Subject: Crop-spraying drone for small rice fields

Hello,

We spray rice under contract for small growers. Our fields are ringed by banks, poles and people, and open propellers worry everybody. We'd like you to design a crop-spraying drone with guards round its propellers. We need 30 a year.

It carries 8 litres and should treat one hectare with that on one charge, flying planned lanes by satellite about half a metre above the crop at 5 m/s. Nothing may drip once the spray is off. It also carries our 90 g crop camera, which must look straight down and up to 45° behind.

The guards must keep a pole, a bank or a person's body off the blades. A 50 N push on any bar mustn't bring it into a blade. If one motor quits, the drone has to come down under control. It needs an outside button that cuts power to the rotors.

It rides flat in our vans, in a space 2.1 m wide, 1.6 m long and 0.7 m high. Two people lift it, so no more than 20 kg with batteries and an empty tank. Expect landings at 1 m/s with a full tank, rain, mud, farm chemicals and a hose-down every evening.

We already own chargers and packs: 22.2 V, 16 Ah, 190 x 75 x 63 mm, 1.83 kg each. Please use these. One person should swap them in the field without tools.

We can pay about 1.8 million yen each without batteries, and no more than 3 million yen once for all tooling. I understand you have a general light-machinery shop for metal, plastics and assembly, with the usual outside suppliers for castings, forgings, composites, mouldings, rubber, finishing and electronics.

Regards,
Field operations

---

## One hectare from 8 litres

At 5 m/s with a 4 m swath, a hectare takes 10,000 / (4 x 5) = 500 s. That asks for 8 L / 8.3 min = 0.96 L/min, or four nozzles of 0.24 L/min at 3 bar.

I estimate 18 kg empty and 26 kg full. Hovering full takes about 3,500 W. Two of the customer's packs in series give 44.4 V and 710 Wh; 80 % of that lasts 568 / 3,500 = 0.16 h, or 9.7 minutes. One pack would last little more than half as long and leave the tank unfinished.

Load cases:
- Hover: 26 x 9.81 / 8 = 32 N a rotor.
- Full speed, 4,500 rpm against an estimated 3,000 in hover: 2.25 times that, 72 N.
- Landing at 1 m/s: I take a 7 g peak, so 450 N a leg.

## Eight rotors in a van

| Choice | Taken | Alternative | Why it loses |
|---|---|---|---|
| Rotors | Four coaxial pairs, 660 mm propellers | Eight side by side in a ring | 700 mm guards need a ring radius of 350 / sin 22.5° = 915 mm, so 2.53 m overall |
| | | Four single 760 mm rotors, the most that 1.6 m allows | About 13 % less ideal power, but a dead motor leaves its corner without lift |
| Frame | Aluminium tube, 25 x 1 | Carbon tube of the same size | Saves about 1 kg of 2.1 kg, but costs more; the price aim decides |
| Tank | Rotationally moulded | Blow moulded | A dearer tool spread over 30 tanks a year |

Each level is an A: one rear arm across, with two front arms clamped to it at 59°. Four posts hold the levels 258 mm apart. The tank hangs in the middle, under a closed bay for batteries and electronics. Its filler stands in front of the hood, so nobody pours over the packs.

## Guards that let the air through

Each pair turns between two hoops 180 mm apart, joined by 16 uprights and held by eight spokes at each level. The blade tips run 14 mm inside the hoops.

A 50 N push bends an upright 1.6 mm. A hoop, taken as a beam over the 266 mm between spokes, gives 6 mm. A spoke gives about 11 mm at its middle, where the blade is some 60 mm away.

The side openings are up to 170 mm wide, and those between the spokes are larger. From the side they stop a standing pole or a body, but not a hand. The end of a pole can pass between the bars. Closer bars would add weight and block air. A hand must not reach a blade, so a taut net has to close each cage round its side and over both ends, and the cages must be wider: on the present hoops a push would bring the net into the blade tips. The front and rear hoops stand only 10 mm apart, so the rotors must move apart as well, and the frame with them. The net's mesh, its distance from the blades under a push, and its cost in weight and thrust have to be tested.

## Lift, and a dead motor

The motors drive directly. Hover takes 3,500 / 8 = 438 W a rotor, at most 1.4 N m at 3,000 rpm, against 1.6 rated. At 28 kg the rear ones need 1.4 x 28 / 26 x 1.04 = 1.57, with the nets' loss still to come, so weight must come off or the motors be stronger. If one stops, its partner must double its thrust: 2.8 N m at about 4,250 rpm, inside the 3 N m and 4,500 rpm peaks at 26 kg. The other pairs balance the yaw.

Peak torque draws 3 / 0.071 = 42 A through a 50 A controller. Eight together draw 336 A, within the 350 A fuse and contactor. Each shaft runs in two 6800 bearings; a spacer between their inner rings keeps the clamping force off the balls.

A front arm reaches 379 mm beyond its post. At 72 N it sees 27 N m, about 74 MPa on the section weakened by the dowel hole. Even trebled at the hole's edge, that is below the 503 MPa yield of 7075-T6.

## Coming down hard

A front leg stands 254 mm outboard of the post: 450 N x 0.254 m = 114 N m, or about 310 MPa at the same section. Trebled at the hole's edge that is 930 MPa, so this is the frame's weak spot: repeated landings can crack it, and it needs a thicker wall. A 7 g peak needs v²/a = 15 mm of spring. Beyond the post the front arm bends about 6 mm, the rear arm only 2; their turning at the posts and the hollow rubber feet must give the remainder, or the feet must grow.

## Spray and camera

The pump, meter, valve and camera sit on one carrier behind the tank's sump. All four nozzles lie under the rear rotors, whose wash carries the spray into the crop. The boom is only a rail; the liquid runs in hoses beside it.

At 3 bar and 0.96 L/min the pump does 4.8 W of hydraulic work, with a 15 W motor. Four bar on the valve's 3.2 mm orifice is 3.2 N, against 10 N of rated pull. The valve closes without power, and each nozzle has an anti-drip diaphragm.

The camera tilts from 30° forward to 60° back. Even with all 90 g at the lens end, 43 mm from the axis, it needs 0.04 N m; the geared stepper gives 0.1.

## Pieces and processes

| Pieces | Material | Process | What it asks of the shape |
|---|---|---|---|
| Arms, posts, legs, cross tubes, rails | 7075-T6 tube | Sawn, drilled in jigs, anodised | Straight; one arm fits both hands |
| Tees, hubs, pylons | 6061-T6 | Turned, then milled | Round bodies |
| Caps, saddles | 6061-T6 | Sawn from extrusion | One constant section |
| Struts | 6061-T6 | Milled | Reached from two sides |
| Boom | 6061-T6 tube | Cut to length | Straight |
| Hoops | 7075-T6 tube, 6 x 0.8 | Rolled | One radius |
| Spokes, uprights | Carbon tube, 5 x 3 | Bought, cut | Two lengths |
| Cage clips, 5,760 a year | PA6 | Injection moulded, aluminium tools | 1° draft |
| Tray, carrier, hangers, plates | 5052-H32 | Laser cut, folded where needed | Even thickness |
| Covers | ASA | Vacuum formed, routed | Leaning walls |
| Tank | HDPE | Rotationally moulded | Large radii, 3 mm wall |
| Boom arms, nozzle clamps, cradle, latch | PA12 | Powder printed | No tool |
| Pads, gaskets | Foam, EPDM | Laser cut or cut to length | Flat or constant section |
| Power board, bus bars | FR4, copper | Etched and soldered; sawn and tinned | Flat, with the bars soldered on |

Motors, propellers, controllers, pump, valves, hoses and the other electronic units are bought.

## Leads, stop button and heading

Each rotor's lead runs inside the arm that carries it and leaves at the tip. Grommets close the bay's floor. The stop button breaks the contactor's coil circuit, which leaves all eight drives dead.

Two satellite antennas stand 686 mm apart on the upper arms and give the heading. Compasses sit in their housings, away from the main current.

## Building and opening it

The lower A and legs come first, then the posts and rails, tray, tank, carrier and boom. Lower rotors and cages follow. The upper level goes on complete, then the antennas and covers. The covers slide out from under the top tie and lift off. Unscrewing the drain cap empties the tank and frees the strainer.

## Check against the brief

- **8 litres:** to be tested on the first moulded tank. The estimate is 8.0 litres, with no spare volume, so the tank must grow before its tool is made.
- **One hectare on one charge:** to be tested. The swath is an estimate. The spray must reach 1.27 m beyond the outer nozzles from half a metre up, so the boom must grow, and fold for the van, or the customer allow more height. At 28 kg, as drawn with a full tank, hover takes 3,500 x (28 / 26)^1.5 = 3,900 W and the packs last 8.7 minutes, so turns have only 0.4 minutes in hand, plus what the emptying tank saves and less what the nets cost.
- **Satellite lanes:** to be tested, with the height over the crop.
- **No dripping:** to be tested.
- **Camera:** tilt met, 60° back for 45° asked; the cradle assumes the camera's size, which the customer must give.
- **Guards:** missed in part. Standing poles, banks and bodies are stopped from the side; a hand or a pole's end can pass between the bars. The 50 N push holds by calculation for each bar; a whole cage is to be tested.
- **Dead motor:** to be tested. At 28 kg, as drawn with a full tank, the centre of mass lies 15 mm back, so a rear rotor, 355 mm from the middle, carries 4 % more. Its partner would need 2.8 x 28 / 26 x 1.04 = 3.1 N m, over its peak, with nothing left for control. So the flight controller must be set to move a fifth of that load to the neighbouring pairs and ease the opposite pair as much, which leaves 2.5 N m before any loss in the nets; that is above the motor's rating, so it must land the drone at once.
- **Stop button:** met: it opens the contactor that feeds all eight rotors. A hand reaches it between the rear cages, though, so the nets must come first.
- **Van space:** met as drawn, 1.82 x 1.41 x 0.61 m in 2.1 x 1.6 x 0.7 m; to be checked again with the wider cages, which have 0.19 m of length to grow into.
- **20 kg:** missed once the nets are on, and to be weighed. The 18 kg is an early estimate; the pieces as drawn come to about 20 kg, which leaves no margin here and less in hand for flight time and a dead motor. The nets, wider cages and thicker front arms take it over, so more than they add must come off other pieces.
- **1 m/s landing:** to be tested at 28 kg, with thicker front arms: as drawn, they would see 310 x 28 / 26 = 334 MPa. A touchdown on two legs is still to be worked out.
- **Rain, chemicals, washing:** to be tested.
- **Customer's packs, no tools:** met, with a snap latch and hook-and-loop straps. The 336 A peak is 21 C; the customer must confirm that and the plugs.
- **Price and tooling:** not costed, which must be done before release. Aluminium tube, formed covers, the rotationally moulded tank and printed brackets serve them.

As the tank empties, the centre of mass moves from about 15 to 41 mm behind the rotors' middle (estimated), so the rear rotors carry 12 % above the mean, but of 20 kg: less than when full.

My model below still has narrow, open cages and its full weight. I won't release it until both and the open points above are settled.

design.py (build123d, millimetres) builds the pieces and their assembly, and ends with product, the parts list, where each made piece names the folder of its shop programs. Its other words: bodies: what moves as one, the first standing still; joins: how the copies of a body hold; joints: a tree, each at 0 in the pose drawn; after: joints that move first; holds_by: the pair that keeps a setting, or hand, or load; cables: drawn only; order: each copy with the way it comes from, and how far; show: about six seconds of the product at work; limbs: a latch, tab or flap that bends as part of its piece; yearly: how many are made in a year; spec: the ratings, loads, sizes and flows of such a product; drives: what moves each axis; tools: tool points with their payload; balances: it walks, flies, swims or balances. Part 1 of 4:

FILE: design.py
"""Crop-spraying drone: eight rotors in four caged coaxial pairs, an 8 litre tank and a boom with four nozzles."""

from collections import defaultdict
from functools import cache
from math import acos, cos, degrees, radians, sin, sqrt, tan

from build123d import *


ROTOR_X, ROTOR_Y = 560, 355
LOWER_Z, UPPER_Z, CROSS_Z = 320, 578, 388
ARM_ANGLE = 59  # front arms, from the x axis
ARM_TIP = 30  # tube beyond the rotor's axis
SIDE_POST_Y, REAR_POST_X, TIE_Y = -30, 188, 93
FRONT_LEG_Y, REAR_LEG_X = -248, 370
RAIL_X, STRUT_X = 115, 80
TUBE_D, TUBE_WALL = 25, 1
FOOT_H, FOOT_BORE, FOOT_SOLE = 18, 14, 4  # hollow, to cushion a landing
LEAD_D, ENTRY, ENTRY_X, ENTRY_ALONG, ENTRY_ANGLE = 6, (26, 10), 50, 100, 45  # each motor's lead enters its own arm by a slot that passes its plug
DOWEL_D, DOWEL_L, DOWEL_SEAT_D, DOWEL_HOLE_D = 4, 6, 3.98, 4.1  # one in every cap and hub places and clocks its clamp on the tube
PIN_D, PIN_L, PIN_FROM = 3, 28, 23  # a spring pin clocks every tee on its tube's end while the epoxy sets

# ---- Split clamps: two M4 screws draw a cap onto a saddle
CLAMP_GAP, CLAMP_PITCH, CLAMP_W, CLAMP_L, LUG_H, CAP_WALL = 0.5, 16, 40, 20, 8, 2.2
CROWN_W, CROWN_H = 9, 16.5  # the rib that holds the dowel
TAP_DEPTH, TAP_DRILL_DEPTH = 9.5, 12  # from the tube's axis
SADDLE_H = 21
SOCKET_D, SOCKET_OD, TEE_BORE = 25.3, 29, 20  # 0.15 of epoxy round the tube
TEE_COLLAR, TEE_NECK, TEE_SEAT, TEE_REACH = 13, 31, 15, 46
SKEW_TOP, SKEW_COLLAR, SKEW_NECK, SKEW_SEAT, SKEW_REACH = 12.5, 15, 36, 25, 55
SKEW = 90 - ARM_ANGLE
LEAD_IN = 0.5
CLEAR = {3: 3.4, 4: 4.5}
CORE = {3: 2.5, 4: 3.3}
CLINCH_HOLE = 4.2

# ---- Rotor stations, measured from the arm's axis toward the middle of the cage
PYLON_D, PYLON_BORE, PYLON_FLOOR, PYLON_H, PYLON_DRAIN = 45, 42.2, 15, 49, 20
WEEP_D, WEEP_Z, WEEP_ANGLES = 3, 12, (60, 240)  # the arm shuts the pylon's drain from below, so a hole on each side of it lets the water out
FLANGE_D, FLANGE_T, MOTOR_PCD, MOTOR_PILOT = 62, 3, 54, 42
HUB_D, HUB_RIM, HUB_BOSS_D, HUB_H, HUB_CBORE = 60, 11, 44, CROWN_H, 8
MOTOR_D, BELL_FROM, BELL_TO, PROP_SEAT = 85, 52, 69.5, 72
SHAFT_D, BEARING_D, BEARING_W, BEARING_Z = 10, 19, 5, (53, 61)  # 6800 bearings
PRESS = 0.008  # interference of the bearings' seats
SHAFT_FROM = BEARING_Z[0] + 0.3  # the shaft stops short, so that its screw clamps both inner rings and their spacer
RING_D, SPACER_BORE, SPACER_RIM = 12.9, 10.1, 16.5  # the inner rings' outside, and the spacer between them
STACK_D, STACK_Z, STACK_H, SLOTS, MAGNETS = 76, 56, 8, 36, 42
PROP_HUB_D, PROP_HUB_H, PROP_PCD, PROP_CAP_D, PROP_CAP_T = 36, 9, 23, 33, 2.66
BLADE = [(12, 24, 0, 8.4), (35, 28, 10, 7), (65, 45, 20, 5.5), (105, 57, 18, 4.6), (160, 53, 12, 3.8), (220, 44, 9, 3), (280, 32, 7, 2.2), (315, 21, 6, 1.6), (330, 8, 6, 0.9)]  # radius, chord, pitch angle, thickness
PROP_ANGLES = {(-1, -1): (30, 104), (1, -1): (170, 112), (-1, 1): (5, 8), (1, 1): (12, 178)}  # lower, upper
PILOT_Z = PYLON_H - 2
ESC_D, ESC_H, ESC_PITCH, ESC_GRIP, PHASE_X, PHASE_DEPTH = 41.8, 22, 16, 11, -14, 12  # speed controller under the motor's foot
PLUG, PLUG_XS, PLUG_Z, PLUG_PLAY = (16, 8, 3.2), (13, 37), 40, 0.5  # width, height and corner of the plug that the lead's loop ends in

# ---- Cages of pultruded carbon tube. The hoops are rolled from 7075 tube
HOOP_R, HOOP_D, HOOP_WALL, HOOP_DROP = 347, 6, 0.8, 39
ROD_D, ROD_WALL, ROD_HOLE = 5, 1, 5.2
SPOKES, UPRIGHT_SPREAD = 8, 8  # two uprights flank each spoke by so many degrees
SPOKE_ROOT = (13, 16.1, -6.6)
SPOT_W, SPOT_DEPTH, SPOT_R = 7, 1.6, 3.5
SPOKE_PLAY = 0.3  # a spoke stops on its clip's floor, and leaves room for epoxy in the hub
CLIP_D, CLIP_WALL, CLIP_L, CLIP_MOUTH, CLIP_SEAT, CLIP_REACH, DRAFT = 8.7, 1.3, 9, 5.3, 4.6, 13, 1

# ---- Body
SHEET_T, BEND_R, RELIEF = 1.52, 2, 2
TRAY_Z = CROSS_Z + SADDLE_H
FLOOR_Z = TRAY_Z + SHEET_T
TRAY_FLANGE = 38
BODY_X, BODY_FRONT, BODY_REAR, BODY_CORNER = 163, -170, 262, 24  # at the covers' lower edge
SKIRT_Z, LEDGE_Z, LID_Z, KNEE_Z, ROOF_Z = 432, 479, 484, 503, 562
SKIRT_LEAN, SIDE_LEAN, FRONT_LEAN, REAR_LEAN = 8, 25, 18, 57
HINGE_Y, LID_SEAM_LEAN, SPLIT_Y, SPLIT_LEAN, SEAM = 58, 42, 84, 29, 2
COVER_WALL, COVER_R, COVER_HOLE = 2, 5, 4
SEAL_T, SEAL_SET, LID_GAP, SLOPE_GASKET_W, SEAM_LIP = 1, 0.8, 3, 10, 7  # rubber washers free and squeezed
WINDOW_X, WINDOW_Y, WINDOW_R, GASKET_W, GASKET_END = 112, (-140, 38), 20, 18, -17
COVER_SCREW_Z, COVER_SCREW_X, COVER_SCREW_Y = 441, 115, (-110, 70, 205)
HINGE_L, HINGE_LEAF, HINGE_T, HINGE_D, HINGE_SCREW = 120, 20, 1.2, 5, (45, 15)
LATCH_W, LATCH_H, LATCH_T, LATCH_PITCH, HASP_W, HASP_T = 44, 17, 7, 14, 20, 2.7
STOP_X, STOP_Z, STOP_D = -115, 475, 16
FRONT_SADDLE_X, HANGER_SADDLE_X, REAR_SADDLE_Y, CARRIER_SADDLE_Y = 146, 182, 225, 152
ANTENNA_Y, PLATE_D, RADOME_D, RADOME_H, RADOME_PCD = 6, 120, 104, 12, 70
SMA_Y, SMA_D, SMA_L = 32, 8, 11  # the antenna's socket, down through its plate
COMPASS_Y = 46  # each radome holds a compass, far from the main current, with its socket beside the antenna's
WHIP_X, WHIP_L = 222, 88
TIE_W, TIE_T, COAX_D, COAX_TIES, HOSE_TIE_XS = 3.6, 1, 3, (150, 240), (40, 170, 530)

# ---- Inside the body
PACK, PACK_Y, PAD_T, PACK_LOOP = (190, 75, 63), (-100, -24), 4, (50, 18, 18)
STRAP_X, STRAP_W, STRAP_T, STRAP_FOOT, STRAP_SCREW = 38, 20, 1.5, 16, 9
STOP_L, STOP_FOOT, STOP_H, STOP_SCREW, STOP_GAP, STOP_PAD, STOP_RAMP = 128, 16, 22, (56, 9), 2.7, (120, 20, 3), 10
FLARE_L, FLARE_ANGLE, FLARE_H = 96, 30, 28
BOARD, BOARD_Y, BOARD_T, BOARD_HOLES, STANDOFF_H, SPACER_H = (226, 132), 152, 2, (92, 60), 12, 55
BOARD_Z = TRAY_Z + STANDOFF_H
SOCKET_XS, SOCKET_Y, SOCKET_H, THROTTLE_Y = [18 * (k - 3.5) for k in range(8)], 28, 24, 60
BUS_BAR, BUS_Y, TERMINAL_X, TERMINAL_H, MAIN_D = (158, 15, 2), (-4, 46), 80, 18, 10  # the plus bar, then the minus bar
SHELF, SHELF_Z = (200, 132), BOARD_Z + BOARD_T + SPACER_H
MODULES = {"Image computer": ((-57, 0), (54, 86, 25)), "RTK receiver": ((57, -26), (50, 42, 16)), "Radio": ((57, 27), (50, 40, 14))}
MODULE_PITCH, PORT, PORT_X = 15, (6, 12, 5), 12  # top-entry data sockets with their plugs
CONTROLLER, CUBE, DAMPER, DAMPER_AT = (44.3, 94.5, 17.3), (38.4, 38.4, 22), (10, 10, 6), (15, 38)
POWER_Y, POWER_PITCH, POWER_X = 58, 30, {"Contactor": -74, "Main fuse": 0, "Battery socket": 74}
POWER_CASES, TAP_X, TAP = {"Contactor": (46, 46, 52), "Main fuse": (46, 30, 28), "Battery socket": (46, 46, 34)}, 14, (12, 20, 8)
WAY_X, WAY_Y, WAY_D, LEAD_PITCH, SIGNAL_RING, GROMMET_GRIP = 34, 236, 24, 7.4, 8, 0.2

# ---- Tank: points of its corners' centres, and the radius round them
TANK_WALL, TANK_R, BOWL_R, NOSE_R, HUMP_R, TANK_BLEND = 3, 14, 22, 20, 12, 6
TANK_X, TANK_REAR, BOWL_REAR, TANK_TOP, TANK_BAND, SUMP_Z = 147, 100, 91, 352, 338, 255
NECK_Y, NOSE_W, NOSE_TOP, NOSE_BAND = -261, 47, 358, 340
BAND_POINTS = [(x, y, z) for x, y in ((TANK_X, TANK_REAR), (TANK_X, -76), (138, -108), (118, -136), (88, -154)) for z in (TANK_TOP, TANK_BAND)]
BOWL_POINTS = [*[(x, y, z) for x, y in ((104, BOWL_REAR), (104, -68), (92, -102), (64, -130)) for z in (TANK_BAND, 309)], (26, BOWL_REAR, SUMP_Z), (26, 22, SUMP_Z)]
NOSE_POINTS = [*[(NOSE_W * sin(radians(a)), NECK_Y - NOSE_W * cos(radians(a)), z) for a in (7.5, 22.5, 37.5, 52.5, 67.5, 82.5) for z in (NOSE_TOP, NOSE_BAND)], (56, -120, NOSE_TOP), (56, -120, 330), (24, -170, 292), (16, 0, 264)]
HUMP_POINTS = [(40, y, z) for y in (-4, 80) for z in (386, 330)]
FILLER_D, NECK_D, NECK_H, FILLER_CAP_D, FILLER_CAP_H = 80, 110, 38, 124, 34
OUTLET_Y, OUTLET_D, SUCTION_REACH = 52, 14, 26
DRAIN_D, DRAIN_BORE, DRAIN_SEAT, DRAIN_END, DRAIN_THREAD, DRAIN_SEAL = 22, 16, 4, 46, 7, 2  # screw-off drain under the strainer
HANGER_W, HANGER_T, HANGER_R, HANGER_HOOK, HANGER_TAB = 80, 3.04, 4, 31, 30  # from the web's inner face
RUBBER, FOAM, SQUEEZE, BUFFER, BUFFER_Y = (70, 14, 3), (40, 20, 13), 0.4, (64, 16), 66

# ---- Spray system
CARRIER_Y, CARRIER_BOTTOM = 118, 182
CARRIER_X, CARRIER_KNEE, CARRIER_SIDE, CARRIER_FOOT = 138, 284, ((124, 268), (62, 190)), 58
CARRIER_FLANGES = (42, 40, 13)  # top, bottom, sides
CARRIER_BREAK = 0.3  # on both sides of its cut outline
BLANKS = {"Large blanking plug": (13, (3, 217)), "Small blanking plug": (10, (50, 229))}  # hole and place in the carrier
HOSE_CLIP_W, HOSE_CLIP_T, HOSE_CLIP_AT, HOSE_CLIP_TAB = 8, 1.5, 10, 11
PUMP_AT, PUMP_D, PUMP_L, PUMP_SCREWS, PUMP_LEAD = (-72, 224), 46, 78, ((-77, 235), (-63, 217)), (-62, 232)
SUCTION_Z, PRESSURE_Z, PRESSURE_Y = 203, 288, 133
METER_AT, METER_SCREWS = (-148, 102), ((-126, 284), (-113, 284))
VALVE_X, VALVE_L, VALVE_SCREWS, VALVE_LIFT, CHECK_END = 112, 40, ((100, 297), (124, 297)), 0.8, 250
ORIFICE_D, SEAT_D, SEAT_Z, CHAMBER_D, CHAMBER_ZS, INLET_X, INLET_D = 3.2, 4.2, 5.5, 17, (4, 9), -6, 4  # inside the valve
LEVEL_Z, LEVEL_PITCH, LEVEL_D, LEVEL_GAP = 264, 17, 18, 1.5
HOSE_D, HOSE_BORE, HOSE_R, PORT_D, PORT_DEPTH = 8, 5, 18, 14, 9
BOOM_Y, BOOM_Z, BOOM_L, BOOM_D, BOOM_WALL = 241, 176, 1504, 12, 1
BOOM_CHAMFER = 0.4
NOZZLE_XS, NOZZLE_Y, LINE_Z, TAB_T, STEM_D = (-731, -314, 314, 731), 224, 188, 5, 10
TAB_Z = BOOM_Z - 9
NOZZLE_STEM, CHECK_STEM, STEM_SEAL, STEM_SEAL_SET = 8, 7, (7, 9.8, 1.5), 1.2  # each wet stem reaches so far into its socket, and squeezes a rubber washer on the floor
CAMERA_Y, CAMERA_Z, CAMERA_BACK, CAMERA_TILT, CRADLE_X = 131, 162, 34, (-30, 60), (-27, -19.5)
CAMERA_LEAD_Z = CAMERA_Z - 4  # the lead leaves below the tilt axis, to have room for its bend under the carrier
BELLY_SCREW_Y, STEPPER_SCREWS, RADAR_SCREWS = 142, (-50, -34), (34, 50)

X, Y, Z, O = Vector(1, 0, 0), Vector(0, 1, 0), Vector(0, 0, 1), Vector(0, 0, 0)
UP, DOWN = (Align.CENTER, Align.CENTER, Align.MIN), (Align.CENTER, Align.CENTER, Align.MAX)
CUT, SIDES = Mode.SUBTRACT, (-1, 1)


# ================================================================ shared geometry
def frame(origin, z, x=None):
    return Plane(origin=origin, x_dir=x, z_dir=z).location


def polar(r, angle, z=0):
    return Vector(r * cos(radians(angle)), r * sin(radians(angle)), z)


def outline(points, plane=Plane.XZ):
    """A closed outline; on XZ it is the half section of a turned piece."""
    with BuildSketch(plane) as sketch:
        with BuildLine():
            Polyline(*points, close=True)
        make_face()
    return sketch.sketch


def rod(d, a, b):
    a, b = Vector(a), Vector(b)
    return Solid.make_cylinder(d / 2, (b - a).length, Plane(origin=a, z_dir=b - a))


def block(xs, ys, zs):
    return Solid.make_box(xs[1] - xs[0], ys[1] - ys[0], zs[1] - zs[0], Plane((xs[0], ys[0], zs[0])))


def drilled(d, depth):
    """A blind hole down from the origin, with the drill's point."""
    return Solid.revolve(outline([(0, 1), (d / 2, 1), (d / 2, -depth), (0, -depth - d / 2 / tan(radians(59)))]).face(), 360, Axis.Z)


def clamp_seat(at=Location()):
    """The tube's seat along x and the two tapped holes of a clamp that lies below z = 0."""
    holes = [Pos(0, s * CLAMP_PITCH) * hole for s in SIDES for hole in (rod(4, Z, -Z * TAP_DEPTH), drilled(CORE[4], TAP_DRILL_DEPTH))]
    return [at * cut for cut in (rod(TUBE_D, -X * 50, X * 50), *holes)]


def flange(a, b, angle, length):
    """A flange folded up from the edge a to b of a sheet that lies on XY, left of that edge."""
    along, turn, centre = (Vector(b) - Vector(a)).normalized(), angle - 90, Vector(0, SHEET_T + BEND_R)
    ends = [centre + polar(r, turn) for r in (BEND_R + SHEET_T, BEND_R)]
    tips = [end + polar(length, angle) for end in ends]
    with BuildSketch(Plane(origin=b, x_dir=along.cross(Z), z_dir=-along)) as section:
        with BuildLine():
            CenterArc(centre, BEND_R + SHEET_T, -90, angle)
            Polyline(ends[0], *tips, ends[1])
            CenterArc(centre, BEND_R, -90, angle)
            Line((0, SHEET_T), (0, 0))
        make_face()
    return Solid.extrude(section.sketch.face(), Vector(a) - Vector(b))


def on_flange(a, b, angle, along, up):
    """A place on a flange's outer face, from the middle of the end of its bend; z points out of the sheet."""
    way = (Vector(b) - Vector(a)).normalized()
    out = way.cross(Z) * sin(radians(angle)) - Z * cos(radians(angle))
    return frame((Vector(a) + Vector(b)) / 2 + Z * (SHEET_T + BEND_R) + out * (SHEET_T + BEND_R), out, way) * Pos(along, up)


def through_sheet(d, at):
    return at * rod(d, Z * 0.5, -Z * (COVER_WALL + 0.5))


def arm_x(y):
    return ROTOR_X - (y + ROTOR_Y) / tan(radians(ARM_ANGLE))


# ================================================================ frame
DIAGONAL = 2 * ROTOR_Y / sin(radians(ARM_ANGLE))
FRONT_ARM_L, REAR_ARM_L = DIAGONAL - SKEW_SEAT + ARM_TIP, 2 * (ROTOR_X + ARM_TIP)
TUBES = {
    "Front arm": FRONT_ARM_L,
    "Upper front arm": FRONT_ARM_L,
    "Rear arm": REAR_ARM_L,
    "Upper rear arm": REAR_ARM_L,
    "Post": UPPER_Z - LOWER_Z - 2 * TEE_SEAT,
    "Leg": LOWER_Z - TEE_SEAT - FOOT_H,
    "Front cross tube": 2 * (arm_x(SIDE_POST_Y) - TEE_SEAT),
    "Rear cross tube": 2 * (REAR_POST_X - TEE_SEAT),
    "Top tie": 2 * (arm_x(TIE_Y) - SKEW_SEAT),
    "Rail": ROTOR_Y - SIDE_POST_Y - 2 * TEE_SEAT,
}
FRONT_MIDDLE = SKEW_SEAT + FRONT_ARM_L / 2


def from_root(y):
    """The distance along a front arm from the rear arm's axis."""
    return (ROTOR_Y - y) / sin(radians(ARM_ANGLE))


def on_front_arm(*spots):
    return [(from_root(y) - FRONT_MIDDLE, side) for y, side in spots]


def each_way(*spots):
    return [(s * x, side) for x, side in spots for s in SIDES]


FRONT_CLAMPS, REAR_CLAMPS = on_front_arm((-ROTOR_Y, -Z), (SIDE_POST_Y, -Z)), each_way((ROTOR_X, -Z), (REAR_POST_X, -Z), (arm_x(ROTOR_Y), Y))
DOWEL_HOLES = {  # place along the tube from its middle, and side; an arm's z points toward the other level. Holes for the other hand lie under the same clamp
    "Front arm": FRONT_CLAMPS + on_front_arm((FRONT_LEG_Y, Z)),
    "Upper front arm": FRONT_CLAMPS + on_front_arm((ANTENNA_Y, Z), (TIE_Y, Y), (TIE_Y, -Y)),
    "Rear arm": [*REAR_CLAMPS, *each_way((REAR_LEG_X, Z), (STRUT_X, -Z)), (WHIP_X, Z)],
    "Upper rear arm": REAR_CLAMPS,
    "Post": [(CROSS_Z - (LOWER_Z + UPPER_Z) / 2, (-Y).rotate(Axis.X, turn)) for turn in (-ARM_ANGLE, 0, ARM_ANGLE)],
    "Front cross tube": each_way((RAIL_X, -Z), (FRONT_SADDLE_X, Y), (HANGER_SADDLE_X, -Y)),
    "Rear cross tube": each_way((RAIL_X, Z), (STRUT_X, -Y)),
    "Rail": [(y - (ROTOR_Y + SIDE_POST_Y) / 2, side) for y, side in ((REAR_SADDLE_Y, -Z), (CARRIER_SADDLE_Y, Z))],
}
PINNED_ENDS = {**dict.fromkeys(TUBES, SIDES), "Front arm": [-1], "Upper front arm": [-1], "Leg": [1], "Rear arm": [], "Upper rear arm": []}
PIN_HOLES = {name: [end * (TUBES[name] / 2 - PIN_FROM) for end in ends] for name, ends in PINNED_ENDS.items()}
ENTRIES = {**dict.fromkeys(("Front arm", "Upper front arm"), [(ENTRY_ALONG - FRONT_MIDDLE, Z)]), **dict.fromkeys(("Rear arm", "Upper rear arm"), each_way((ENTRY_X, -Y)))}


def tube(length, d=TUBE_D, wall=TUBE_WALL, dowels=(), pins=(), slots=()):
    with BuildPart() as part:
        with BuildSketch(Plane.YZ):
            Circle(d / 2)
            Circle(d / 2 - wall, mode=CUT)
        extrude(amount=length / 2, both=True)
        for x, side in dowels:
            add(rod(DOWEL_HOLE_D, X * x, X * x + side * d), mode=CUT)
        for x in pins:
            add(rod(PIN_D, (x, 0, -d), (x, 0, d)), mode=CUT)
        for x, side in slots:
            with BuildSketch(Plane(origin=X * x, x_dir=X, z_dir=side)):
                SlotOverall(*ENTRY)
            extrude(amount=d, mode=CUT)
    return part.part


def frame_tube(name):
    return tube(TUBES[name], dowels=DOWEL_HOLES.get(name, ()), pins=PIN_HOLES[name], slots=ENTRIES.get(name, ()))


def make_front_arm():
    return frame_tube("Front arm")


def make_upper_front_arm():
    return frame_tube("Upper front arm")


def make_rear_arm():
    return frame_tube("Rear arm")


def make_upper_rear_arm():
    return frame_tube("Upper rear arm")


def make_post():
    return frame_tube("Post")


def make_leg():
    return frame_tube("Leg")


def make_front_cross_tube():
    return frame_tube("Front cross tube")


def make_rear_cross_tube():
    return frame_tube("Rear cross tube")


def make_top_tie():
    return frame_tube("Top tie")


def make_rail():
    return frame_tube("Rail")


def make_boom():
    with BuildPart() as part:
        add(tube(BOOM_L, BOOM_D, BOOM_WALL))
        chamfer(part.edges().filter_by(GeomType.CIRCLE).group_by(SortBy.RADIUS)[-1], BOOM_CHAMFER)
    return part.part


def socket_section(top, collar, neck, seat, reach):
    return outline([(TEE_BORE / 2, top), (CLAMP_W / 2, top), (CLAMP_W / 2, -collar), (SOCKET_OD / 2, -neck), (SOCKET_OD / 2, LEAD_IN - reach), (SOCKET_OD / 2 - LEAD_IN, -reach),
                    (SOCKET_D / 2 + LEAD_IN, -reach), (SOCKET_D / 2, LEAD_IN - reach), (SOCKET_D / 2, -seat), (TEE_BORE / 2, -seat)])


def pin_hole(seat):
    return rod(PIN_D, (0, -SOCKET_OD, -seat - PIN_FROM), (0, SOCKET_OD, -seat - PIN_FROM))


def make_tee():
    """Pinned and bonded on a tube's end; its saddle is clamped across another tube."""
    with BuildPart() as part:
        revolve(socket_section(-CLAMP_GAP, TEE_COLLAR, TEE_NECK, TEE_SEAT, TEE_REACH), Axis.Z)
        add([*clamp_seat(), pin_hole(TEE_SEAT)], mode=CUT)
    return part.part


def make_skew_tee():
    """The same joint where tubes meet at the front arms' angle."""
    with BuildPart() as part:
        revolve(socket_section(SKEW_TOP, SKEW_COLLAR, SKEW_NECK, SKEW_SEAT, SKEW_REACH), Axis.Z)
        split(bisect_by=Plane(Rot(Y=SKEW)).offset(-CLAMP_GAP), keep=Keep.BOTTOM)
        add([*clamp_seat(Rot(Y=SKEW)), pin_hole(SKEW_SEAT)], mode=CUT)
    return part.part


def cap_section():
    with BuildSketch(Plane.YZ) as sketch:
        Circle(TUBE_D / 2 + CAP_WALL)
        Rectangle(CLAMP_W, 2 * LUG_H)
        RectangleRounded(CROWN_W, 2 * CROWN_H, 1)
        Circle(TUBE_D / 2, mode=CUT)
        split(bisect_by=Plane.XZ.offset(-CLAMP_GAP), keep=Keep.BOTTOM)
    return sketch.sketch


def saddle_section(height, seats):
    with BuildSketch(Plane.YZ) as sketch:
        with Locations((0, -CLAMP_GAP)):
            Rectangle(CLAMP_W, height - CLAMP_GAP * len(seats), align=(Align.CENTER, Align.MAX))
        with Locations(*[(0, z) for z in seats]):
            Circle(TUBE_D / 2, mode=CUT)
    return sketch.sketch


def make_clamp_cap():
    with BuildPart() as part:
        extrude(cap_section(), CLAMP_L / 2, both=True)
        Hole(DOWEL_SEAT_D / 2)
        with GridLocations(0, 2 * CLAMP_PITCH, 1, 2):
            Hole(CLEAR[4] / 2)
    return part.part


def make_saddle():
    """Holds a plate off a tube: the cap's screws and the plate's share the tapped holes."""
    with BuildPart() as part:
        extrude(saddle_section(SADDLE_H, [0]), CLAMP_L / 2, both=True)
        with GridLocations(0, 2 * CLAMP_PITCH, 1, 2):
            Hole(2)
    return part.part


STRUT_H = CROSS_Z - LOWER_Z


def make_strut():
    """Props the rear cross tube on the lower rear arm."""
    with BuildPart() as part:
        extrude(saddle_section(STRUT_H, [0, -STRUT_H]), CLAMP_L / 2, both=True)
        for at in (Location(), Pos(Z=-STRUT_H) * Rot(X=180)):
            add(clamp_seat(at)[1:], mode=CUT)
    return part.part


def tube_plug(head, bore, sole=0):
    with BuildPart() as part:
        inside = TUBE_D / 2 - TUBE_WALL + 0.3  # the rubber is squeezed into the tube
        revolve(outline([(0, -head), (TUBE_D / 2 - 1.5, -head), (TUBE_D / 2, 1.5 - head), (TUBE_D / 2, 0), (inside, 0), (inside, 10), (inside - 1, 12), (0, 12)]), Axis.Z)
        add(rod(bore, Z * (sole - head), Z * 12), mode=CUT)
    return part.part


def make_foot():
    return tube_plug(FOOT_H, FOOT_BORE, FOOT_SOLE)


# The arm plug and the three grommets are slit, and go on behind the leads' plugs. The slits, which their seats squeeze shut, are left out
def make_arm_plug():
    return tube_plug(2.5, LEAD_D - GROMMET_GRIP)


def on_entry(height):
    """A point of the lead that slants out of an arm's slot, so far off the arm's axis."""
    return Vector((TUBE_D / 2 - TUBE_WALL / 2 - height) / tan(radians(ENTRY_ANGLE)), 0, height)


def make_arm_grommet():
    with BuildPart() as part:
        with BuildSketch():
            SlotOverall(ENTRY[0] + 3, ENTRY[1] + 3)
        extrude(amount=TUBE_D)
        add(tube(2 * ENTRY[0], TUBE_D + 3, TUBE_WALL + 3), mode=Mode.INTERSECT)
        add([tube(2 * ENTRY[0], slots=[(0, Z)]), rod(LEAD_D - GROMMET_GRIP, on_entry(0), on_entry(TUBE_D))], mode=CUT)
    return part.part


def grommet(hole, cable=0, spots=()):
    """Closed, but for a hole that grips each cable."""
    with BuildPart() as part:
        rim, r = hole / 2 + 1.5, hole / 2
        revolve(outline([(0, 1.5), (rim - 0.5, 1.5), (rim, 0), (r, 0), (r, -SHEET_T), (rim, -SHEET_T), (rim - 0.5, -SHEET_T - 1.5), (0, -SHEET_T - 1.5)]), Axis.Z)
        for at in spots:
            with Locations(at):
                Hole((cable - GROMMET_GRIP) / 2)
    return part.part


LEAD_HOLES = [Vector(a, b) * LEAD_PITCH / 2 for a, b in ((-1, 1), (-1, -1), (1, -1), (1, 1))]
SIGNALS = ("valve", "tilt", "left coax", "left compass", "right compass", "pump", "flow", "camera", "right coax", "level", "radar", "whip")
SIGNAL_HOLES = {name: polar(SIGNAL_RING, (k + 0.5) * 360 / len(SIGNALS)) for k, name in enumerate(SIGNALS)}


def make_large_grommet():
    return grommet(WAY_D, LEAD_D, LEAD_HOLES)


def make_signal_grommet():
    return grommet(WAY_D, COAX_D, SIGNAL_HOLES.values())


def make_large_blanking_plug():
    return grommet(BLANKS["Large blanking plug"][0])


def make_small_blanking_plug():
    return grommet(BLANKS["Small blanking plug"][0])


def strap_tie(d, lead, *beside):
    """A cable tie round a tube along x and the leads beside it."""
    with BuildPart() as part:
        for grow, mode in ((TIE_T, Mode.ADD), (0.02, CUT)):
            with BuildSketch(Plane.YZ) as loop:
                Circle(d / 2 + grow)
                with Locations(*beside):
                    Circle(lead / 2 + grow)
                make_hull()
            extrude(loop.sketch, TIE_W / 2, both=True, mode=mode)
    return part.part


def make_coax_tie():
    return strap_tie(TUBE_D, COAX_D, *[(s * COAX_D / 2, (TUBE_D + COAX_D) / 2) for s in SIDES])


def make_hose_tie():
    return strap_tie(BOOM_D, HOSE_D, (NOZZLE_Y - BOOM_Y, LINE_Z - BOOM_Z))


# ================================================================ cages
SPOKE_ANGLES = [(k + 0.5) * 360 / SPOKES for k in range(SPOKES)]
SPOKE_SPAN = (polar(HOOP_R, SPOKE_ANGLES[0], HOOP_DROP) - Vector(SPOKE_ROOT)).length
SPOKE_L = SPOKE_SPAN - CLIP_SEAT - SPOKE_PLAY
SPOKE_RISE = 90 - degrees(acos((HOOP_DROP - SPOKE_ROOT[2]) / SPOKE_SPAN))
CAGE_H = UPPER_Z - LOWER_Z - 2 * HOOP_DROP
UPRIGHT_L = CAGE_H - 2 * CLIP_SEAT


def spoke_line(angle):
    """A spoke's root in the hub and its direction."""
    end = polar(HOOP_R, angle, HOOP_DROP)
    if beside_arm(end):
        root = Vector(SPOKE_ROOT[0] * (1 if end.X > 0 else -1), SPOKE_ROOT[1] * (1 if end.Y > 0 else -1), SPOKE_ROOT[2])
    else:
        root = polar(HOOP_R - SPOKE_SPAN * cos(radians(SPOKE_RISE)), angle, SPOKE_ROOT[2])
    return root, (end - root).normalized()


def beside_arm(way):
    return abs(way.X) > abs(way.Y)


def hub_depth(root, way):
    """From a spoke's root to the hub's rim, or to its spot face."""
    a, b = way.X ** 2 + way.Y ** 2, root.X * way.X + root.Y * way.Y
    return (sqrt(b * b - a * (root.X ** 2 + root.Y ** 2 - HUB_D ** 2 / 4)) - b) / a - SPOT_DEPTH * beside_arm(way)


def spot_face(root, way):
    """Over a socket's mouth, with x along its spoke."""
    mouth = root + way * hub_depth(root, way)
    return Plane(origin=(mouth.X, mouth.Y), x_dir=(way.X, way.Y), z_dir=Z)


SPOT_FACES = [spot_face(root, way) for root, way in map(spoke_line, SPOKE_ANGLES) if beside_arm(way)]


def make_hoop():
    # Rolled; its ends meet in one of the tees and are bonded onto a pin 4 x 24. Drawn as one ring without the pin
    with BuildPart() as part:
        Torus(HOOP_R, HOOP_D / 2)
        Torus(HOOP_R, HOOP_D / 2 - HOOP_WALL, mode=CUT)
    return part.part


def make_upright():
    return tube(UPRIGHT_L, ROD_D, ROD_WALL)


def make_spoke():
    return tube(SPOKE_L, ROD_D, ROD_WALL)


def rod_socket(depth, beyond, flare=0):
    """A rod's socket, down from its mouth at the origin, with a lead-in."""
    r = ROD_HOLE / 2
    return Solid.revolve(outline([(0, beyond), (r + LEAD_IN + flare, beyond), (r + LEAD_IN + flare, flare), (r, -LEAD_IN), (r, -depth), (0, -depth)]).face(), 360, Axis.Z)


def clip_socket(beyond=5):
    return frame(-Z * CLIP_REACH, -Z) * rod_socket(CLIP_REACH - CLIP_SEAT, beyond)


def hoop_clip(mouth, bore, socket=True):
    """A C that snaps over the hoop (along x), on a socket for a rod (along -z); mouth: degrees from z."""
    r = bore / 2
    with BuildPart() as part:
        with BuildSketch(Plane.YZ):
            Circle(CLIP_D / 2)
        extrude(amount=CLIP_L / 2, both=True, taper=DRAFT)
        add(rod(ROD_HOLE + 2 * CLIP_WALL, O, -Z * CLIP_REACH))
        lip = sqrt(r * r - CLIP_MOUTH ** 2 / 4)
        with BuildSketch(Plane.YZ) as seat:
            Circle(r)
            Polygon((CLIP_MOUTH / 2, 0), (CLIP_MOUTH / 2, lip + 0.4), (r + 1.6, lip + 4), (-r - 1.6, lip + 4), (-CLIP_MOUTH / 2, lip + 0.4), (-CLIP_MOUTH / 2, 0), align=None, rotation=mouth)
        extrude(seat.sketch, CLIP_L / 2, both=True, taper=-DRAFT, mode=CUT)
        if socket:
            add(clip_socket(), mode=CUT)
    return part.part


CLIPS = {"Upright tee": (0, HOOP_D + 0.1), "Spoke clip": (SPOKE_RISE - 90, HOOP_D - 0.2)}


def make_upright_tee():
    return hoop_clip(*CLIPS["Upright tee"])


def make_spoke_clip():
    return hoop_clip(*CLIPS["Spoke clip"])


def make_cage_hub():
    """Carries eight spokes, and is the cap of the pylon's clamp."""
    with BuildPart() as part:
        revolve(outline([(0, -CLAMP_GAP), (HUB_D / 2, -CLAMP_GAP), (HUB_D / 2, LEAD_IN - HUB_RIM), (HUB_D / 2 - LEAD_IN, -HUB_RIM), (HUB_BOSS_D / 2, -HUB_RIM), (HUB_BOSS_D / 2, 3 - HUB_H), (HUB_BOSS_D / 2 - 3, -HUB_H), (0, -HUB_H)]), Axis.Z)
        add(rod(TUBE_D, -X * HUB_D, X * HUB_D), mode=CUT)
        with Locations(Pos(Z=-HUB_H) * Rot(X=180)):
            Hole(DOWEL_SEAT_D / 2)
            with GridLocations(0, 2 * CLAMP_PITCH, 1, 2):
                CounterBoreHole(CLEAR[4] / 2, HUB_CBORE / 2, HUB_H - LUG_H)
        with BuildSketch(*SPOT_FACES):
            with Locations((SPOT_R, 0)):
                SlotCenterToCenter(SPOT_W, 2 * SPOT_R, rotation=90)
        extrude(amount=-HUB_RIM, mode=CUT)
        for root, way in map(spoke_line, SPOKE_ANGLES):
            add(frame(root + way * hub_depth(root, way), way) * rod_socket(hub_depth(root, way), 3, flare=0.5), mode=CUT)
    return part.part


# ================================================================ rotor drives
def bolt_circle(d):
    return [polar(d / 2, 45 + 90 * k) for k in range(4)]


def plug_way(play):
    with BuildPart() as part:
        with BuildSketch(Plane.YZ.offset(PLUG_XS[0])):
            with Locations((0, PLUG_Z)):
                RectangleRounded(PLUG[0] + 2 * play, PLUG[1] + 2 * play, PLUG[2] + play)
        extrude(amount=PLUG_XS[1] - PLUG_XS[0])
    return part.part


def make_pylon():
    """Stands the motor off its arm, toward the middle of the cage, and houses its speed controller."""
    under, r = PYLON_H - FLANGE_T, PYLON_D / 2
    with BuildPart() as part:
        revolve(outline([(PYLON_DRAIN / 2, CLAMP_GAP), (r, CLAMP_GAP), (r, under - 1), (r + 1, under), (FLANGE_D / 2, under), (FLANGE_D / 2, PYLON_H),
                         (PYLON_BORE / 2 + LEAD_IN, PYLON_H), (PYLON_BORE / 2, PYLON_H - LEAD_IN), (PYLON_BORE / 2, PYLON_FLOOR), (PYLON_DRAIN / 2, PYLON_FLOOR)]), Axis.Z)
        add([*clamp_seat(Rot(X=180)), plug_way(PLUG_PLAY)], mode=CUT)
        add([rod(WEEP_D, Z * WEEP_Z, polar(r + 1, angle, WEEP_Z)) for angle in WEEP_ANGLES], mode=CUT)
        with Locations(bolt_circle(MOTOR_PCD)):
            Hole(CLEAR[3] / 2)
    return part.part


ESC_SCREWS = [Vector(0, s * ESC_PITCH, PILOT_Z) for s in SIDES]


def make_motor_base():
    """Pilot, tapped foot and bearing tube."""
    foot, top, r = PYLON_H + 5, BEARING_Z[1] + BEARING_W, (BEARING_D - PRESS) / 2
    with BuildPart() as part:
        revolve(outline([(r, PILOT_Z), (MOTOR_PILOT / 2 - LEAD_IN, PILOT_Z), (MOTOR_PILOT / 2, PILOT_Z + LEAD_IN), (MOTOR_PILOT / 2, PYLON_H), (FLANGE_D / 2, PYLON_H), (FLANGE_D / 2, foot), (15, foot), (15, STACK_Z), (13, STACK_Z), (13, top), (r, top),
                         (r, BEARING_Z[1]), (r - 1, BEARING_Z[1]), (r - 1, BEARING_Z[0] + BEARING_W), (r, BEARING_Z[0] + BEARING_W)]), Axis.Z)
        add([rod(3, p, p + Z * 6.5) for p in ESC_SCREWS], mode=CUT)
        with Locations(bolt_circle(MOTOR_PCD)):
            Hole(1.5)
    return part.part


def make_motor_stator():
    """Laminated stack with a coil on each tooth."""
    with BuildPart() as part:
        with BuildSketch(Plane.XY.offset(STACK_Z)):
            Circle(27)
            with PolarLocations(STACK_D / 2 - 6.1, SLOTS):
                Rectangle(12, 4.2)
            Circle(13, mode=CUT)
            with PolarLocations(19.5, 6):
                Circle(4.5, mode=CUT)
        extrude(amount=STACK_H)
        revolve(outline([(28, STACK_Z - 1.4), (36, STACK_Z - 1.4), (36, STACK_Z + STACK_H + 1.6), (28, STACK_Z + STACK_H + 1.6)]), Axis.Z)
    return part.part


def make_motor_bell():
    """Vented bell with its magnets, shaft and propeller seat."""
    r, shaft, under = MOTOR_D / 2, (SHAFT_D + PRESS) / 2, BEARING_Z[1] + BEARING_W
    with BuildPart() as part:
        revolve(outline([(0, BEARING_Z[0] + 9), (3, BEARING_Z[0] + 9), (3, SHAFT_FROM), (shaft - LEAD_IN, SHAFT_FROM), (shaft, SHAFT_FROM + LEAD_IN), (shaft, under), (6.2, under), (6.2, under + 1), (r - 2, under + 1), (r - 2, BELL_FROM), (r, BELL_FROM), (r, BELL_TO - 2), (r - 2, BELL_TO),
                         (18, BELL_TO), (16, PROP_SEAT), (shaft, PROP_SEAT), (shaft, PROP_SEAT + 5), (shaft - 1, PROP_SEAT + 6), (0, PROP_SEAT + 6)]), Axis.Z)
        with BuildSketch(Plane.XY.offset(STACK_Z)):
            with PolarLocations(r - 2.9, MAGNETS):
                Rectangle(2.2, 4.8)
        extrude(amount=STACK_H)
        with BuildSketch(Plane.XY.offset(under)):
            with PolarLocations(28, 6):
                RectangleRounded(13, 18, 4)
        extrude(amount=6, mode=CUT)
        with Locations(bolt_circle(PROP_PCD)):
            Hole(1.5)
    return part.part


def ring(bore, outside, height):
    with BuildPart() as part:
        Cylinder(outside / 2, height, align=UP)
        Hole(bore / 2)
    return part.part


def make_bearing_inner_ring():
    return ring(SHAFT_D, RING_D, BEARING_W)


def make_bearing_outer_ring():
    return ring(13.1, BEARING_D, BEARING_W)


def make_bearing_spacer():
    """As long as the base's shoulder, which centres its rim. It leads the force of the press and of the screw from ring to ring, past the balls."""
    low, high, relief = BEARING_Z[0] + BEARING_W, BEARING_Z[1], 0.5
    with BuildPart() as part:
        revolve(outline([(SPACER_BORE / 2, low), (RING_D / 2, low), (RING_D / 2, low + relief), (SPACER_RIM / 2, low + relief), (SPACER_RIM / 2, high - relief), (RING_D / 2, high - relief), (RING_D / 2, high), (SPACER_BORE / 2, high)]), Axis.Z)
    return part.part


def aerofoil(r, chord, pitch, thick):
    camber = 0.04 * chord * (pitch > 0)
    side = [(0.4 * chord - u * chord, 4 * camber * u * (1 - u), v * thick / 2) for u, v in ((0.04, 0.55), (0.3, 1), (0.65, 0.75), (1, 0.12))]
    points = [*[(y, z - camber / 2 + h) for y, z, h in side[::-1]], (0.4 * chord, -camber / 2), *[(y, z - camber / 2 - h) for y, z, h in side]]
    with BuildSketch(Plane.YZ.offset(r).rotated((pitch, 0, 0))) as sketch:
        with BuildLine():
            Spline(*points)
            Line(points[-1], points[0])
        make_face()
    return sketch.sketch


@cache
def make_propeller_ccw():
    with BuildPart() as blade:
        loft([aerofoil(*row) for row in BLADE])
    with BuildPart() as part:
        Cylinder(PROP_HUB_D / 2, PROP_HUB_H)
        with PolarLocations(0, 2):
            add(blade.part)
        Hole(SHAFT_D / 2 + 0.02)
        with Locations(bolt_circle(PROP_PCD)):
            Hole(1.6)
    return part.part


def make_propeller_cw():
    with BuildPart() as part:
        add(mirror(make_propeller_ccw(), Plane.XZ, mode=Mode.PRIVATE))
    return part.part


PROP_PLATE_HOLES = [(6, (0, 0)), *[(CLEAR[3], (p.X, p.Y)) for p in bolt_circle(PROP_PCD)]]


def make_propeller_plate():
    with BuildPart() as part:
        Cylinder(PROP_CAP_D / 2, PROP_CAP_T, align=UP)
        for d, at in PROP_PLATE_HOLES:
            with Locations(at):
                Hole(d / 2)
    return part.part


def make_speed_controller():
    """Potted in a round heat sink. The motor's three-pole plug lies in a pocket of its face; its own socket looks out of the pylon's window."""
    with BuildPart() as part:
        with Locations(Z * PILOT_Z):
            Cylinder(ESC_D / 2, ESC_H, align=DOWN)
        chamfer(part.edges().filter_by(GeomType.CIRCLE), 1)
        with Locations([Pos(p - Z * ESC_H) * Rot(X=180) for p in ESC_SCREWS]):
            CounterBoreHole(CLEAR[3] / 2, 3.25, ESC_H - ESC_GRIP)
        with Locations((PHASE_X, 0, PILOT_Z)):
            Hole(5, PHASE_DEPTH)
        add(make_controller_plug(), mode=CUT)
    return part.part


def make_controller_plug():
    """Sealed, with two poles and the throttle's pins; a groove keys it. It passes the arm's bore and slot."""
    top = PLUG_Z + PLUG[1] / 2
    with BuildPart() as part:
        add(plug_way(0))
        add(block((PLUG_XS[0], ESC_D / 2 + 1), (-1, 1), (top - 1.5, top)), mode=CUT)
    return part.part


# ================================================================ body
def octagon(inset):
    """The body's plan at the covers' lower edge, anticlockwise from the front."""
    x, front, rear, c = BODY_X - inset, BODY_FRONT + inset, BODY_REAR - inset, BODY_CORNER - inset * (2 - sqrt(2))
    return [Vector(p) for p in ((c - x, front), (x - c, front), (x, front + c), (x, rear - c), (x - c, rear), (c - x, rear), (-x, rear - c), (-x, front + c))]


def lean_in(z):
    return (z - SKIRT_Z) * tan(radians(SKIRT_LEAN))


def facet(point, out, lean):
    return Plane(origin=point, z_dir=out * cos(radians(lean)) + Z * sin(radians(lean)))


FRONT_FACET = facet((0, BODY_FRONT + lean_in(LID_Z), LID_Z), -Y, FRONT_LEAN)
ROOF = [Plane.XY.offset(ROOF_Z), FRONT_FACET, facet((0, BODY_REAR - lean_in(KNEE_Z), KNEE_Z), Y, REAR_LEAN), *[facet((s * (BODY_X - lean_in(LID_Z)), 0, LID_Z), X * s, SIDE_LEAN) for s in SIDES]]
LEDGE = Plane.XY.offset(LEDGE_Z)
LID_SEAM = facet((0, HINGE_Y, ROOF_Z), -Y, LID_SEAM_LEAN)
REAR_SEAM = facet((0, SPLIT_Y, ROOF_Z), Y, SPLIT_LEAN)


@cache
def skin(wall, *steps):
    """The faceted hood with rounded edges, so far inside its outer face; steps: further planes that cut it."""
    with BuildPart() as part:
        extrude(outline(octagon(lean_in(TRAY_Z) + COVER_R / cos(radians(SKIRT_LEAN))), Plane.XY.offset(TRAY_Z)), ROOF_Z - TRAY_Z, dir=Z, taper=SKIRT_LEAN)
        for plane in (*ROOF, *[{"ledge": LEDGE, "seam": LID_SEAM}[s] for s in steps]):
            split(bisect_by=plane.offset(-COVER_R), keep=Keep.BOTTOM)
        offset(amount=COVER_R - wall)
    return part.part


TRAY_PLAN = octagon(lean_in(FLOOR_Z + BEND_R) + (COVER_WALL + BEND_R + SHEET_T) / cos(radians(SKIRT_LEAN)))
TRAY_FLANGES = [(a + (b - a).normalized() * RELIEF, b - (b - a).normalized() * RELIEF, 90 + SKIRT_LEAN, TRAY_FLANGE) for a, b in zip(TRAY_PLAN, TRAY_PLAN[1:] + TRAY_PLAN[:1])]
COVER_SCREW_UP = (COVER_SCREW_Z - FLOOR_Z - BEND_R) / cos(radians(SKIRT_LEAN))
COVER_SCREW_SPOTS = [*[(k, s * COVER_SCREW_X) for k in (0, 4) for s in SIDES], *[(4 - 2 * s, s * (y - (BODY_FRONT + BODY_REAR) / 2)) for s in SIDES for y in COVER_SCREW_Y]]  # flange, place along it
COVER_SCREWS = [Pos(Z=TRAY_Z) * on_flange(*TRAY_FLANGES[k][:3], along, COVER_SCREW_UP) * Pos(Z=COVER_WALL) for k, along in COVER_SCREW_SPOTS]
FRONT_SCREWS = [at for at in COVER_SCREWS if at.position.Y < SPLIT_Y]
REAR_SCREWS = [at for at in COVER_SCREWS if at.position.Y > SPLIT_Y]
HINGE_SCREWS = {side: [Pos(s * HINGE_SCREW[0], HINGE_Y + side * HINGE_SCREW[1], ROOF_Z) for s in SIDES] for side in SIDES}
LATCH_AT = frame(FRONT_FACET.origin, FRONT_FACET.z_dir, X)
LATCH_SCREWS = [LATCH_AT * Pos(s * LATCH_PITCH, LATCH_H / 2 + 1) for s in SIDES]
STOP_AT = frame((STOP_X, BODY_REAR - lean_in(STOP_Z), STOP_Z), facet(O, Y, SKIRT_LEAN).z_dir, X)
COVER_HOLES = {
    "Front shell": [*[(COVER_HOLE, at) for at in FRONT_SCREWS], *[(CLEAR[3], at) for at in HINGE_SCREWS[1]]],
    "Lid": [(CLEAR[3], at) for at in LATCH_SCREWS + HINGE_SCREWS[-1]],
    "Rear cover": [*[(COVER_HOLE, at) for at in REAR_SCREWS], (STOP_D, STOP_AT)],
}


def make_front_shell():
    """Steps down to a ledge for the lid; the batteries go in through its window."""
    with BuildPart() as part:
        add([skin(0, "ledge"), skin(0, "seam")])
        add([skin(COVER_WALL, "ledge"), skin(COVER_WALL, "seam")], mode=CUT)
        split(bisect_by=Plane.XY.offset(SKIRT_Z))
        split(bisect_by=REAR_SEAM.offset(-SEAM / 2), keep=Keep.BOTTOM)
        with BuildSketch(LEDGE.offset(-2 * COVER_WALL)):
            with Locations((0, sum(WINDOW_Y) / 2)):
                RectangleRounded(2 * WINDOW_X, WINDOW_Y[1] - WINDOW_Y[0], WINDOW_R)
        extrude(amount=ROOF_Z - LEDGE_Z, mode=CUT)
        add([through_sheet(*hole) for hole in COVER_HOLES["Front shell"]], mode=CUT)
    return part.part


def make_lid():
    with BuildPart() as part:
        add(skin(0))
        add(skin(COVER_WALL), mode=CUT)
        split(bisect_by=Plane.XY.offset(LID_Z))
        split(bisect_by=LID_SEAM.offset(LID_GAP))
        split(bisect_by=Plane.XZ.offset(HINGE_D - HINGE_Y))  # clears the hinge's knuckles
        add([through_sheet(*hole) for hole in COVER_HOLES["Lid"]], mode=CUT)
    return part.part


def make_rear_cover():
    with BuildPart() as part:
        add(skin(0))
        add(skin(COVER_WALL), mode=CUT)
        split(bisect_by=Plane.XY.offset(SKIRT_Z))
        split(bisect_by=REAR_SEAM.offset(SEAM / 2))
        add([through_sheet(*hole) for hole in COVER_HOLES["Rear cover"]], mode=CUT)
    return part.part


def gasket_plan():
    outer, inner = [[Vector(p[7].X, GASKET_END), p[7], *p[:3], Vector(p[2].X, GASKET_END)] for p in (octagon(lean_in(LID_Z)), octagon(lean_in(LID_Z) + GASKET_W))]
    return outer + inner[::-1]


GASKET_T, SLOPE_GASKET_T = 7, 4.5  # the lid presses them to 5 and 3


def make_lid_gasket():
    with BuildPart() as part:
        extrude(outline(gasket_plan(), Plane.XY), GASKET_T, dir=Z)
    return part.part


SLOPE_AT = frame(LID_SEAM.origin, LID_SEAM.z_dir, X)


def slope_gasket_plan():
    """A U on the shell's slope, under the lid's slanted and upper edges."""
    lean, w = radians(LID_SEAM_LEAN), SLOPE_GASKET_W
    edge = lambda z: (BODY_X - lean_in(LID_Z) - (z + LID_GAP * sin(lean) - LID_Z) * tan(radians(SIDE_LEAN)), (z - ROOF_Z) / cos(lean))
    foot, top, under = edge(LEDGE_Z + 1), edge(ROOF_Z - 3.5), edge(ROOF_Z - 3.5 - w * cos(lean))
    return both_sides([(under[0] - w, under[1]), (foot[0] - w, foot[1]), foot, top])


def make_slope_gasket():
    with BuildPart() as part:
        extrude(outline(slope_gasket_plan(), Plane.XY), SLOPE_GASKET_T, dir=Z)
    return part.part

def seam_band(outer, inner, reach, lowest):
    with BuildPart() as part:
        add(skin(outer))
        add(skin(inner), mode=CUT)
        split(bisect_by=REAR_SEAM.offset(-reach))
        split(bisect_by=REAR_SEAM.offset(reach), keep=Keep.BOTTOM)
        split(bisect_by=Plane.XY.offset(lowest))
    return part.part


def make_seam_seal():
    """A rubber T bonded to the shell: its stem is squeezed a fifth in the seam, and the rear cover laps its foot."""
    with BuildPart() as part:
        add([seam_band(0, COVER_WALL, 1.25 * SEAM / 2, SKIRT_Z), seam_band(COVER_WALL, COVER_WALL + 1.2, SEAM_LIP, FLOOR_Z + TRAY_FLANGE + 5)])
    return part.part


HINGE_AT = Vector(0, HINGE_Y, ROOF_Z + HINGE_D / 2 + 0.4)


def hinge_leaf(side, knuckles, pin):
    """A leaf of the lid's hinge, about its pin. It is bedded in sealant round its screws."""
    under, step = ROOF_Z - HINGE_AT.Z, HINGE_L / 5
    with BuildPart() as part:
        add(block((-HINGE_L / 2, HINGE_L / 2), sorted((side * (HINGE_D / 2 + 0.5), side * HINGE_LEAF)), (under, under + HINGE_T)))
        for k in knuckles:
            xs = (k * step - step / 2 + 0.1, k * step + step / 2 - 0.1)
            add([rod(HINGE_D, X * xs[0], X * xs[1]), block(xs, sorted((0, side * HINGE_D)), (under, under + HINGE_T))])
        add(rod(2 if pin else 2.1, -X * HINGE_L / 2, X * HINGE_L / 2), mode=Mode.ADD if pin else CUT)
        with Locations([(s * HINGE_SCREW[0], side * HINGE_SCREW[1]) for s in SIDES]):
            Hole(CLEAR[3] / 2)
    return part.part


def make_hinge_fixed_leaf():
    return hinge_leaf(1, (-2, 0, 2), True)


def make_hinge_moving_leaf():
    return hinge_leaf(-1, (-1, 1), False)


def make_latch_block():
    """Clamps the hasp to the lid."""
    with BuildPart() as part:
        with BuildSketch(Plane.XY.offset(HASP_T)):
            RectangleRounded(LATCH_W, LATCH_H, 4, align=(Align.CENTER, Align.MIN))
        extrude(amount=LATCH_T - HASP_T)
        fillet(part.edges().group_by(Axis.Z)[-1], 1.5)
        with Locations([(s * LATCH_PITCH, LATCH_H / 2 + 1, LATCH_T) for s in SIDES]):
            CounterBoreHole(CLEAR[3] / 2, 3.3, 2)
    return part.part


HASP_KINK = FRONT_LEAN - SKIRT_LEAN
HASP_L = (LID_Z - SKIRT_Z) / cos(radians(SKIRT_LEAN)) + 0.3


def make_hasp():
    """A springy strap whose hook snaps under the shell's lower edge; a finger lifts its flared tip to free the lid."""
    down, out = polar(1, 180 + HASP_KINK), polar(1, 90 + HASP_KINK)
    strap = [(0, 0.3), (HASP_L, 0.3), (HASP_L - 0.2, -1.6), (HASP_L + 0.8, -1.6), (HASP_L + 6, 1.5), (HASP_L + 11, 11), (HASP_L + 8.8, 12.2), (HASP_L + 4.4, 4), (HASP_L, 0.3 + HASP_T), (0, 0.3 + HASP_T)]
    with BuildPart() as part:
        extrude(outline([(3, 0), (0, 0), *[down * a + out * b for a, b in strap[1:]], (3, HASP_T)], Plane.YZ), HASP_W / 2, both=True)
        with BuildSketch():
            RectangleRounded(LATCH_W, LATCH_H, 4, align=(Align.CENTER, Align.MIN))
        extrude(amount=HASP_T)
        add(block((-LATCH_W / 2, LATCH_W / 2), (0, LATCH_H), (HASP_T, LATCH_T)), mode=CUT)
        add(block((-LATCH_W / 2, LATCH_W / 2), (-1, LATCH_H), (-1, 0.15)), mode=CUT)  # stands off the lid on two sealing washers
        with Locations([(s * LATCH_PITCH, LATCH_H / 2 + 1) for s in SIDES]):
            Hole(CLEAR[3] / 2)
            Cylinder(3.7, SEAL_SET, align=UP, mode=CUT)
    return part.part


PACKS_Y = sum(PACK_Y) / 2
PACKS_W = PACK_Y[1] - PACK_Y[0] + PACK[1]
STOP_EDGE = PACK[0] / 2 + STOP_GAP + SHEET_T + BEND_R
HANGER_X, HANGER_Z = TANK_X + TANK_R + RUBBER[2] - SQUEEZE, TANK_BAND - TANK_R - RUBBER[2] + SQUEEZE - HANGER_T  # inner face of the web, underside of the hook
HANGER_H = CROSS_Z - SADDLE_H - HANGER_Z
TRAY_SADDLES = [*[frame((s * FRONT_SADDLE_X, SIDE_POST_Y, CROSS_Z), -Z, X) for s in SIDES], *[frame((s * RAIL_X, REAR_SADDLE_Y, CROSS_Z), -Z, Y) for s in SIDES]]
SADDLE_SCREWS = [(at * Pos(0, s * CLAMP_PITCH)).position for at in TRAY_SADDLES for s in SIDES]
STOP_SCREWS = {s: [(s * (STOP_EDGE + STOP_SCREW[1]), PACKS_Y + k * STOP_SCREW[0]) for k in SIDES] for s in SIDES}
POWER_SCREWS = {name: [(x + s * POWER_PITCH, POWER_Y) for s in SIDES] for name, x in POWER_X.items()}
BOARD_SPOTS = [(a * BOARD_HOLES[0], b * BOARD_HOLES[1]) for a in SIDES for b in SIDES]
BOARD_PROPS = [(0, s * BOARD_HOLES[1]) for s in SIDES]
STRAP_SCREWS = {s: [(s * STRAP_X, PACKS_Y + k * (PACKS_W / 2 + STRAP_T + STRAP_SCREW)) for k in SIDES] for s in SIDES}
FLOOR_NUTS = [p for screws in (STOP_SCREWS, STRAP_SCREWS, POWER_SCREWS) for spots in screws.values() for p in spots]
WAYS = [("Large grommet", (-WAY_X, WAY_Y)), ("Signal grommet", (0, WAY_Y)), ("Large grommet", (WAY_X, WAY_Y))]
TRAY_HOLES = [
    *[(CLEAR[4], (p.X, p.Y)) for p in SADDLE_SCREWS],
    *[(CLINCH_HOLE, p) for p in FLOOR_NUTS],
    *[(CLINCH_HOLE, (x, BOARD_Y + y)) for x, y in BOARD_SPOTS + BOARD_PROPS],
    *[(WAY_D, p) for _, p in WAYS],
]


def cut_edges(sheet, flanges):
    """Both sides of a web's or flange's outline, but for where a bend joins the two."""
    roots = [(Vector(a) + Vector(b)) / 2 for a, b, *_ in flanges]
    rim = sheet.faces().filter_by(GeomType.PLANE).filter_by(lambda face: face.area < SHEET_T * face.outer_wire().length / 2 and min(map(face.distance_to, roots)) > SHEET_T)
    return rim.edges().filter_by(lambda edge: edge.length > SHEET_T + 0.01)


def folded(plan, flanges=(), holes=(), flange_holes=(), edge_break=0):
    """A laser-cut sheet on XY with its flanges. holes: (d, place); flange_holes: (d, flange, along, up)."""
    with BuildPart() as part:
        with BuildSketch():
            add(outline(plan, Plane.XY))
            for d, at in holes:
                with Locations(at):
                    Circle(d / 2, mode=CUT)
        extrude(amount=SHEET_T, dir=Z)
        if edge_break:
            chamfer(cut_edges(part, flanges), edge_break)
        for fold in flanges:
            leaf = flange(*fold)
            add(leaf.chamfer(edge_break, None, cut_edges(leaf, flanges)) if edge_break else leaf)
        for d, k, along, up in flange_holes:
            add(through_sheet(d, on_flange(*flanges[k][:3], along, up)), mode=CUT)
    return part.part


def chamfered(length, width, c):
    return [(a * x, b * y) for a, b, order in ((1, -1, 1), (1, 1, -1), (-1, 1, 1), (-1, -1, -1)) for x, y in ((length / 2 - c, width / 2), (length / 2, width / 2 - c))[::order]]


CARRIER_TOP = CROSS_Z - SADDLE_H - SHEET_T - BEND_R
CARRIER_LOW = CARRIER_BOTTOM + SHEET_T + BEND_R
CARRIER_EDGE = [(CARRIER_FOOT, CARRIER_LOW), *CARRIER_SIDE[::-1], (CARRIER_X, CARRIER_KNEE), (CARRIER_X, CARRIER_TOP)]
LEVEL_SCREWS = [(s * LEVEL_PITCH, LEVEL_Z) for s in SIDES]
MODULE_SCREWS = {name: [(x + s * MODULE_PITCH, y) for s in SIDES] for name, ((x, y), _) in MODULES.items()}


def both_sides(edge):
    return [*edge, *[(-x, y) for x, y in edge[::-1]]]
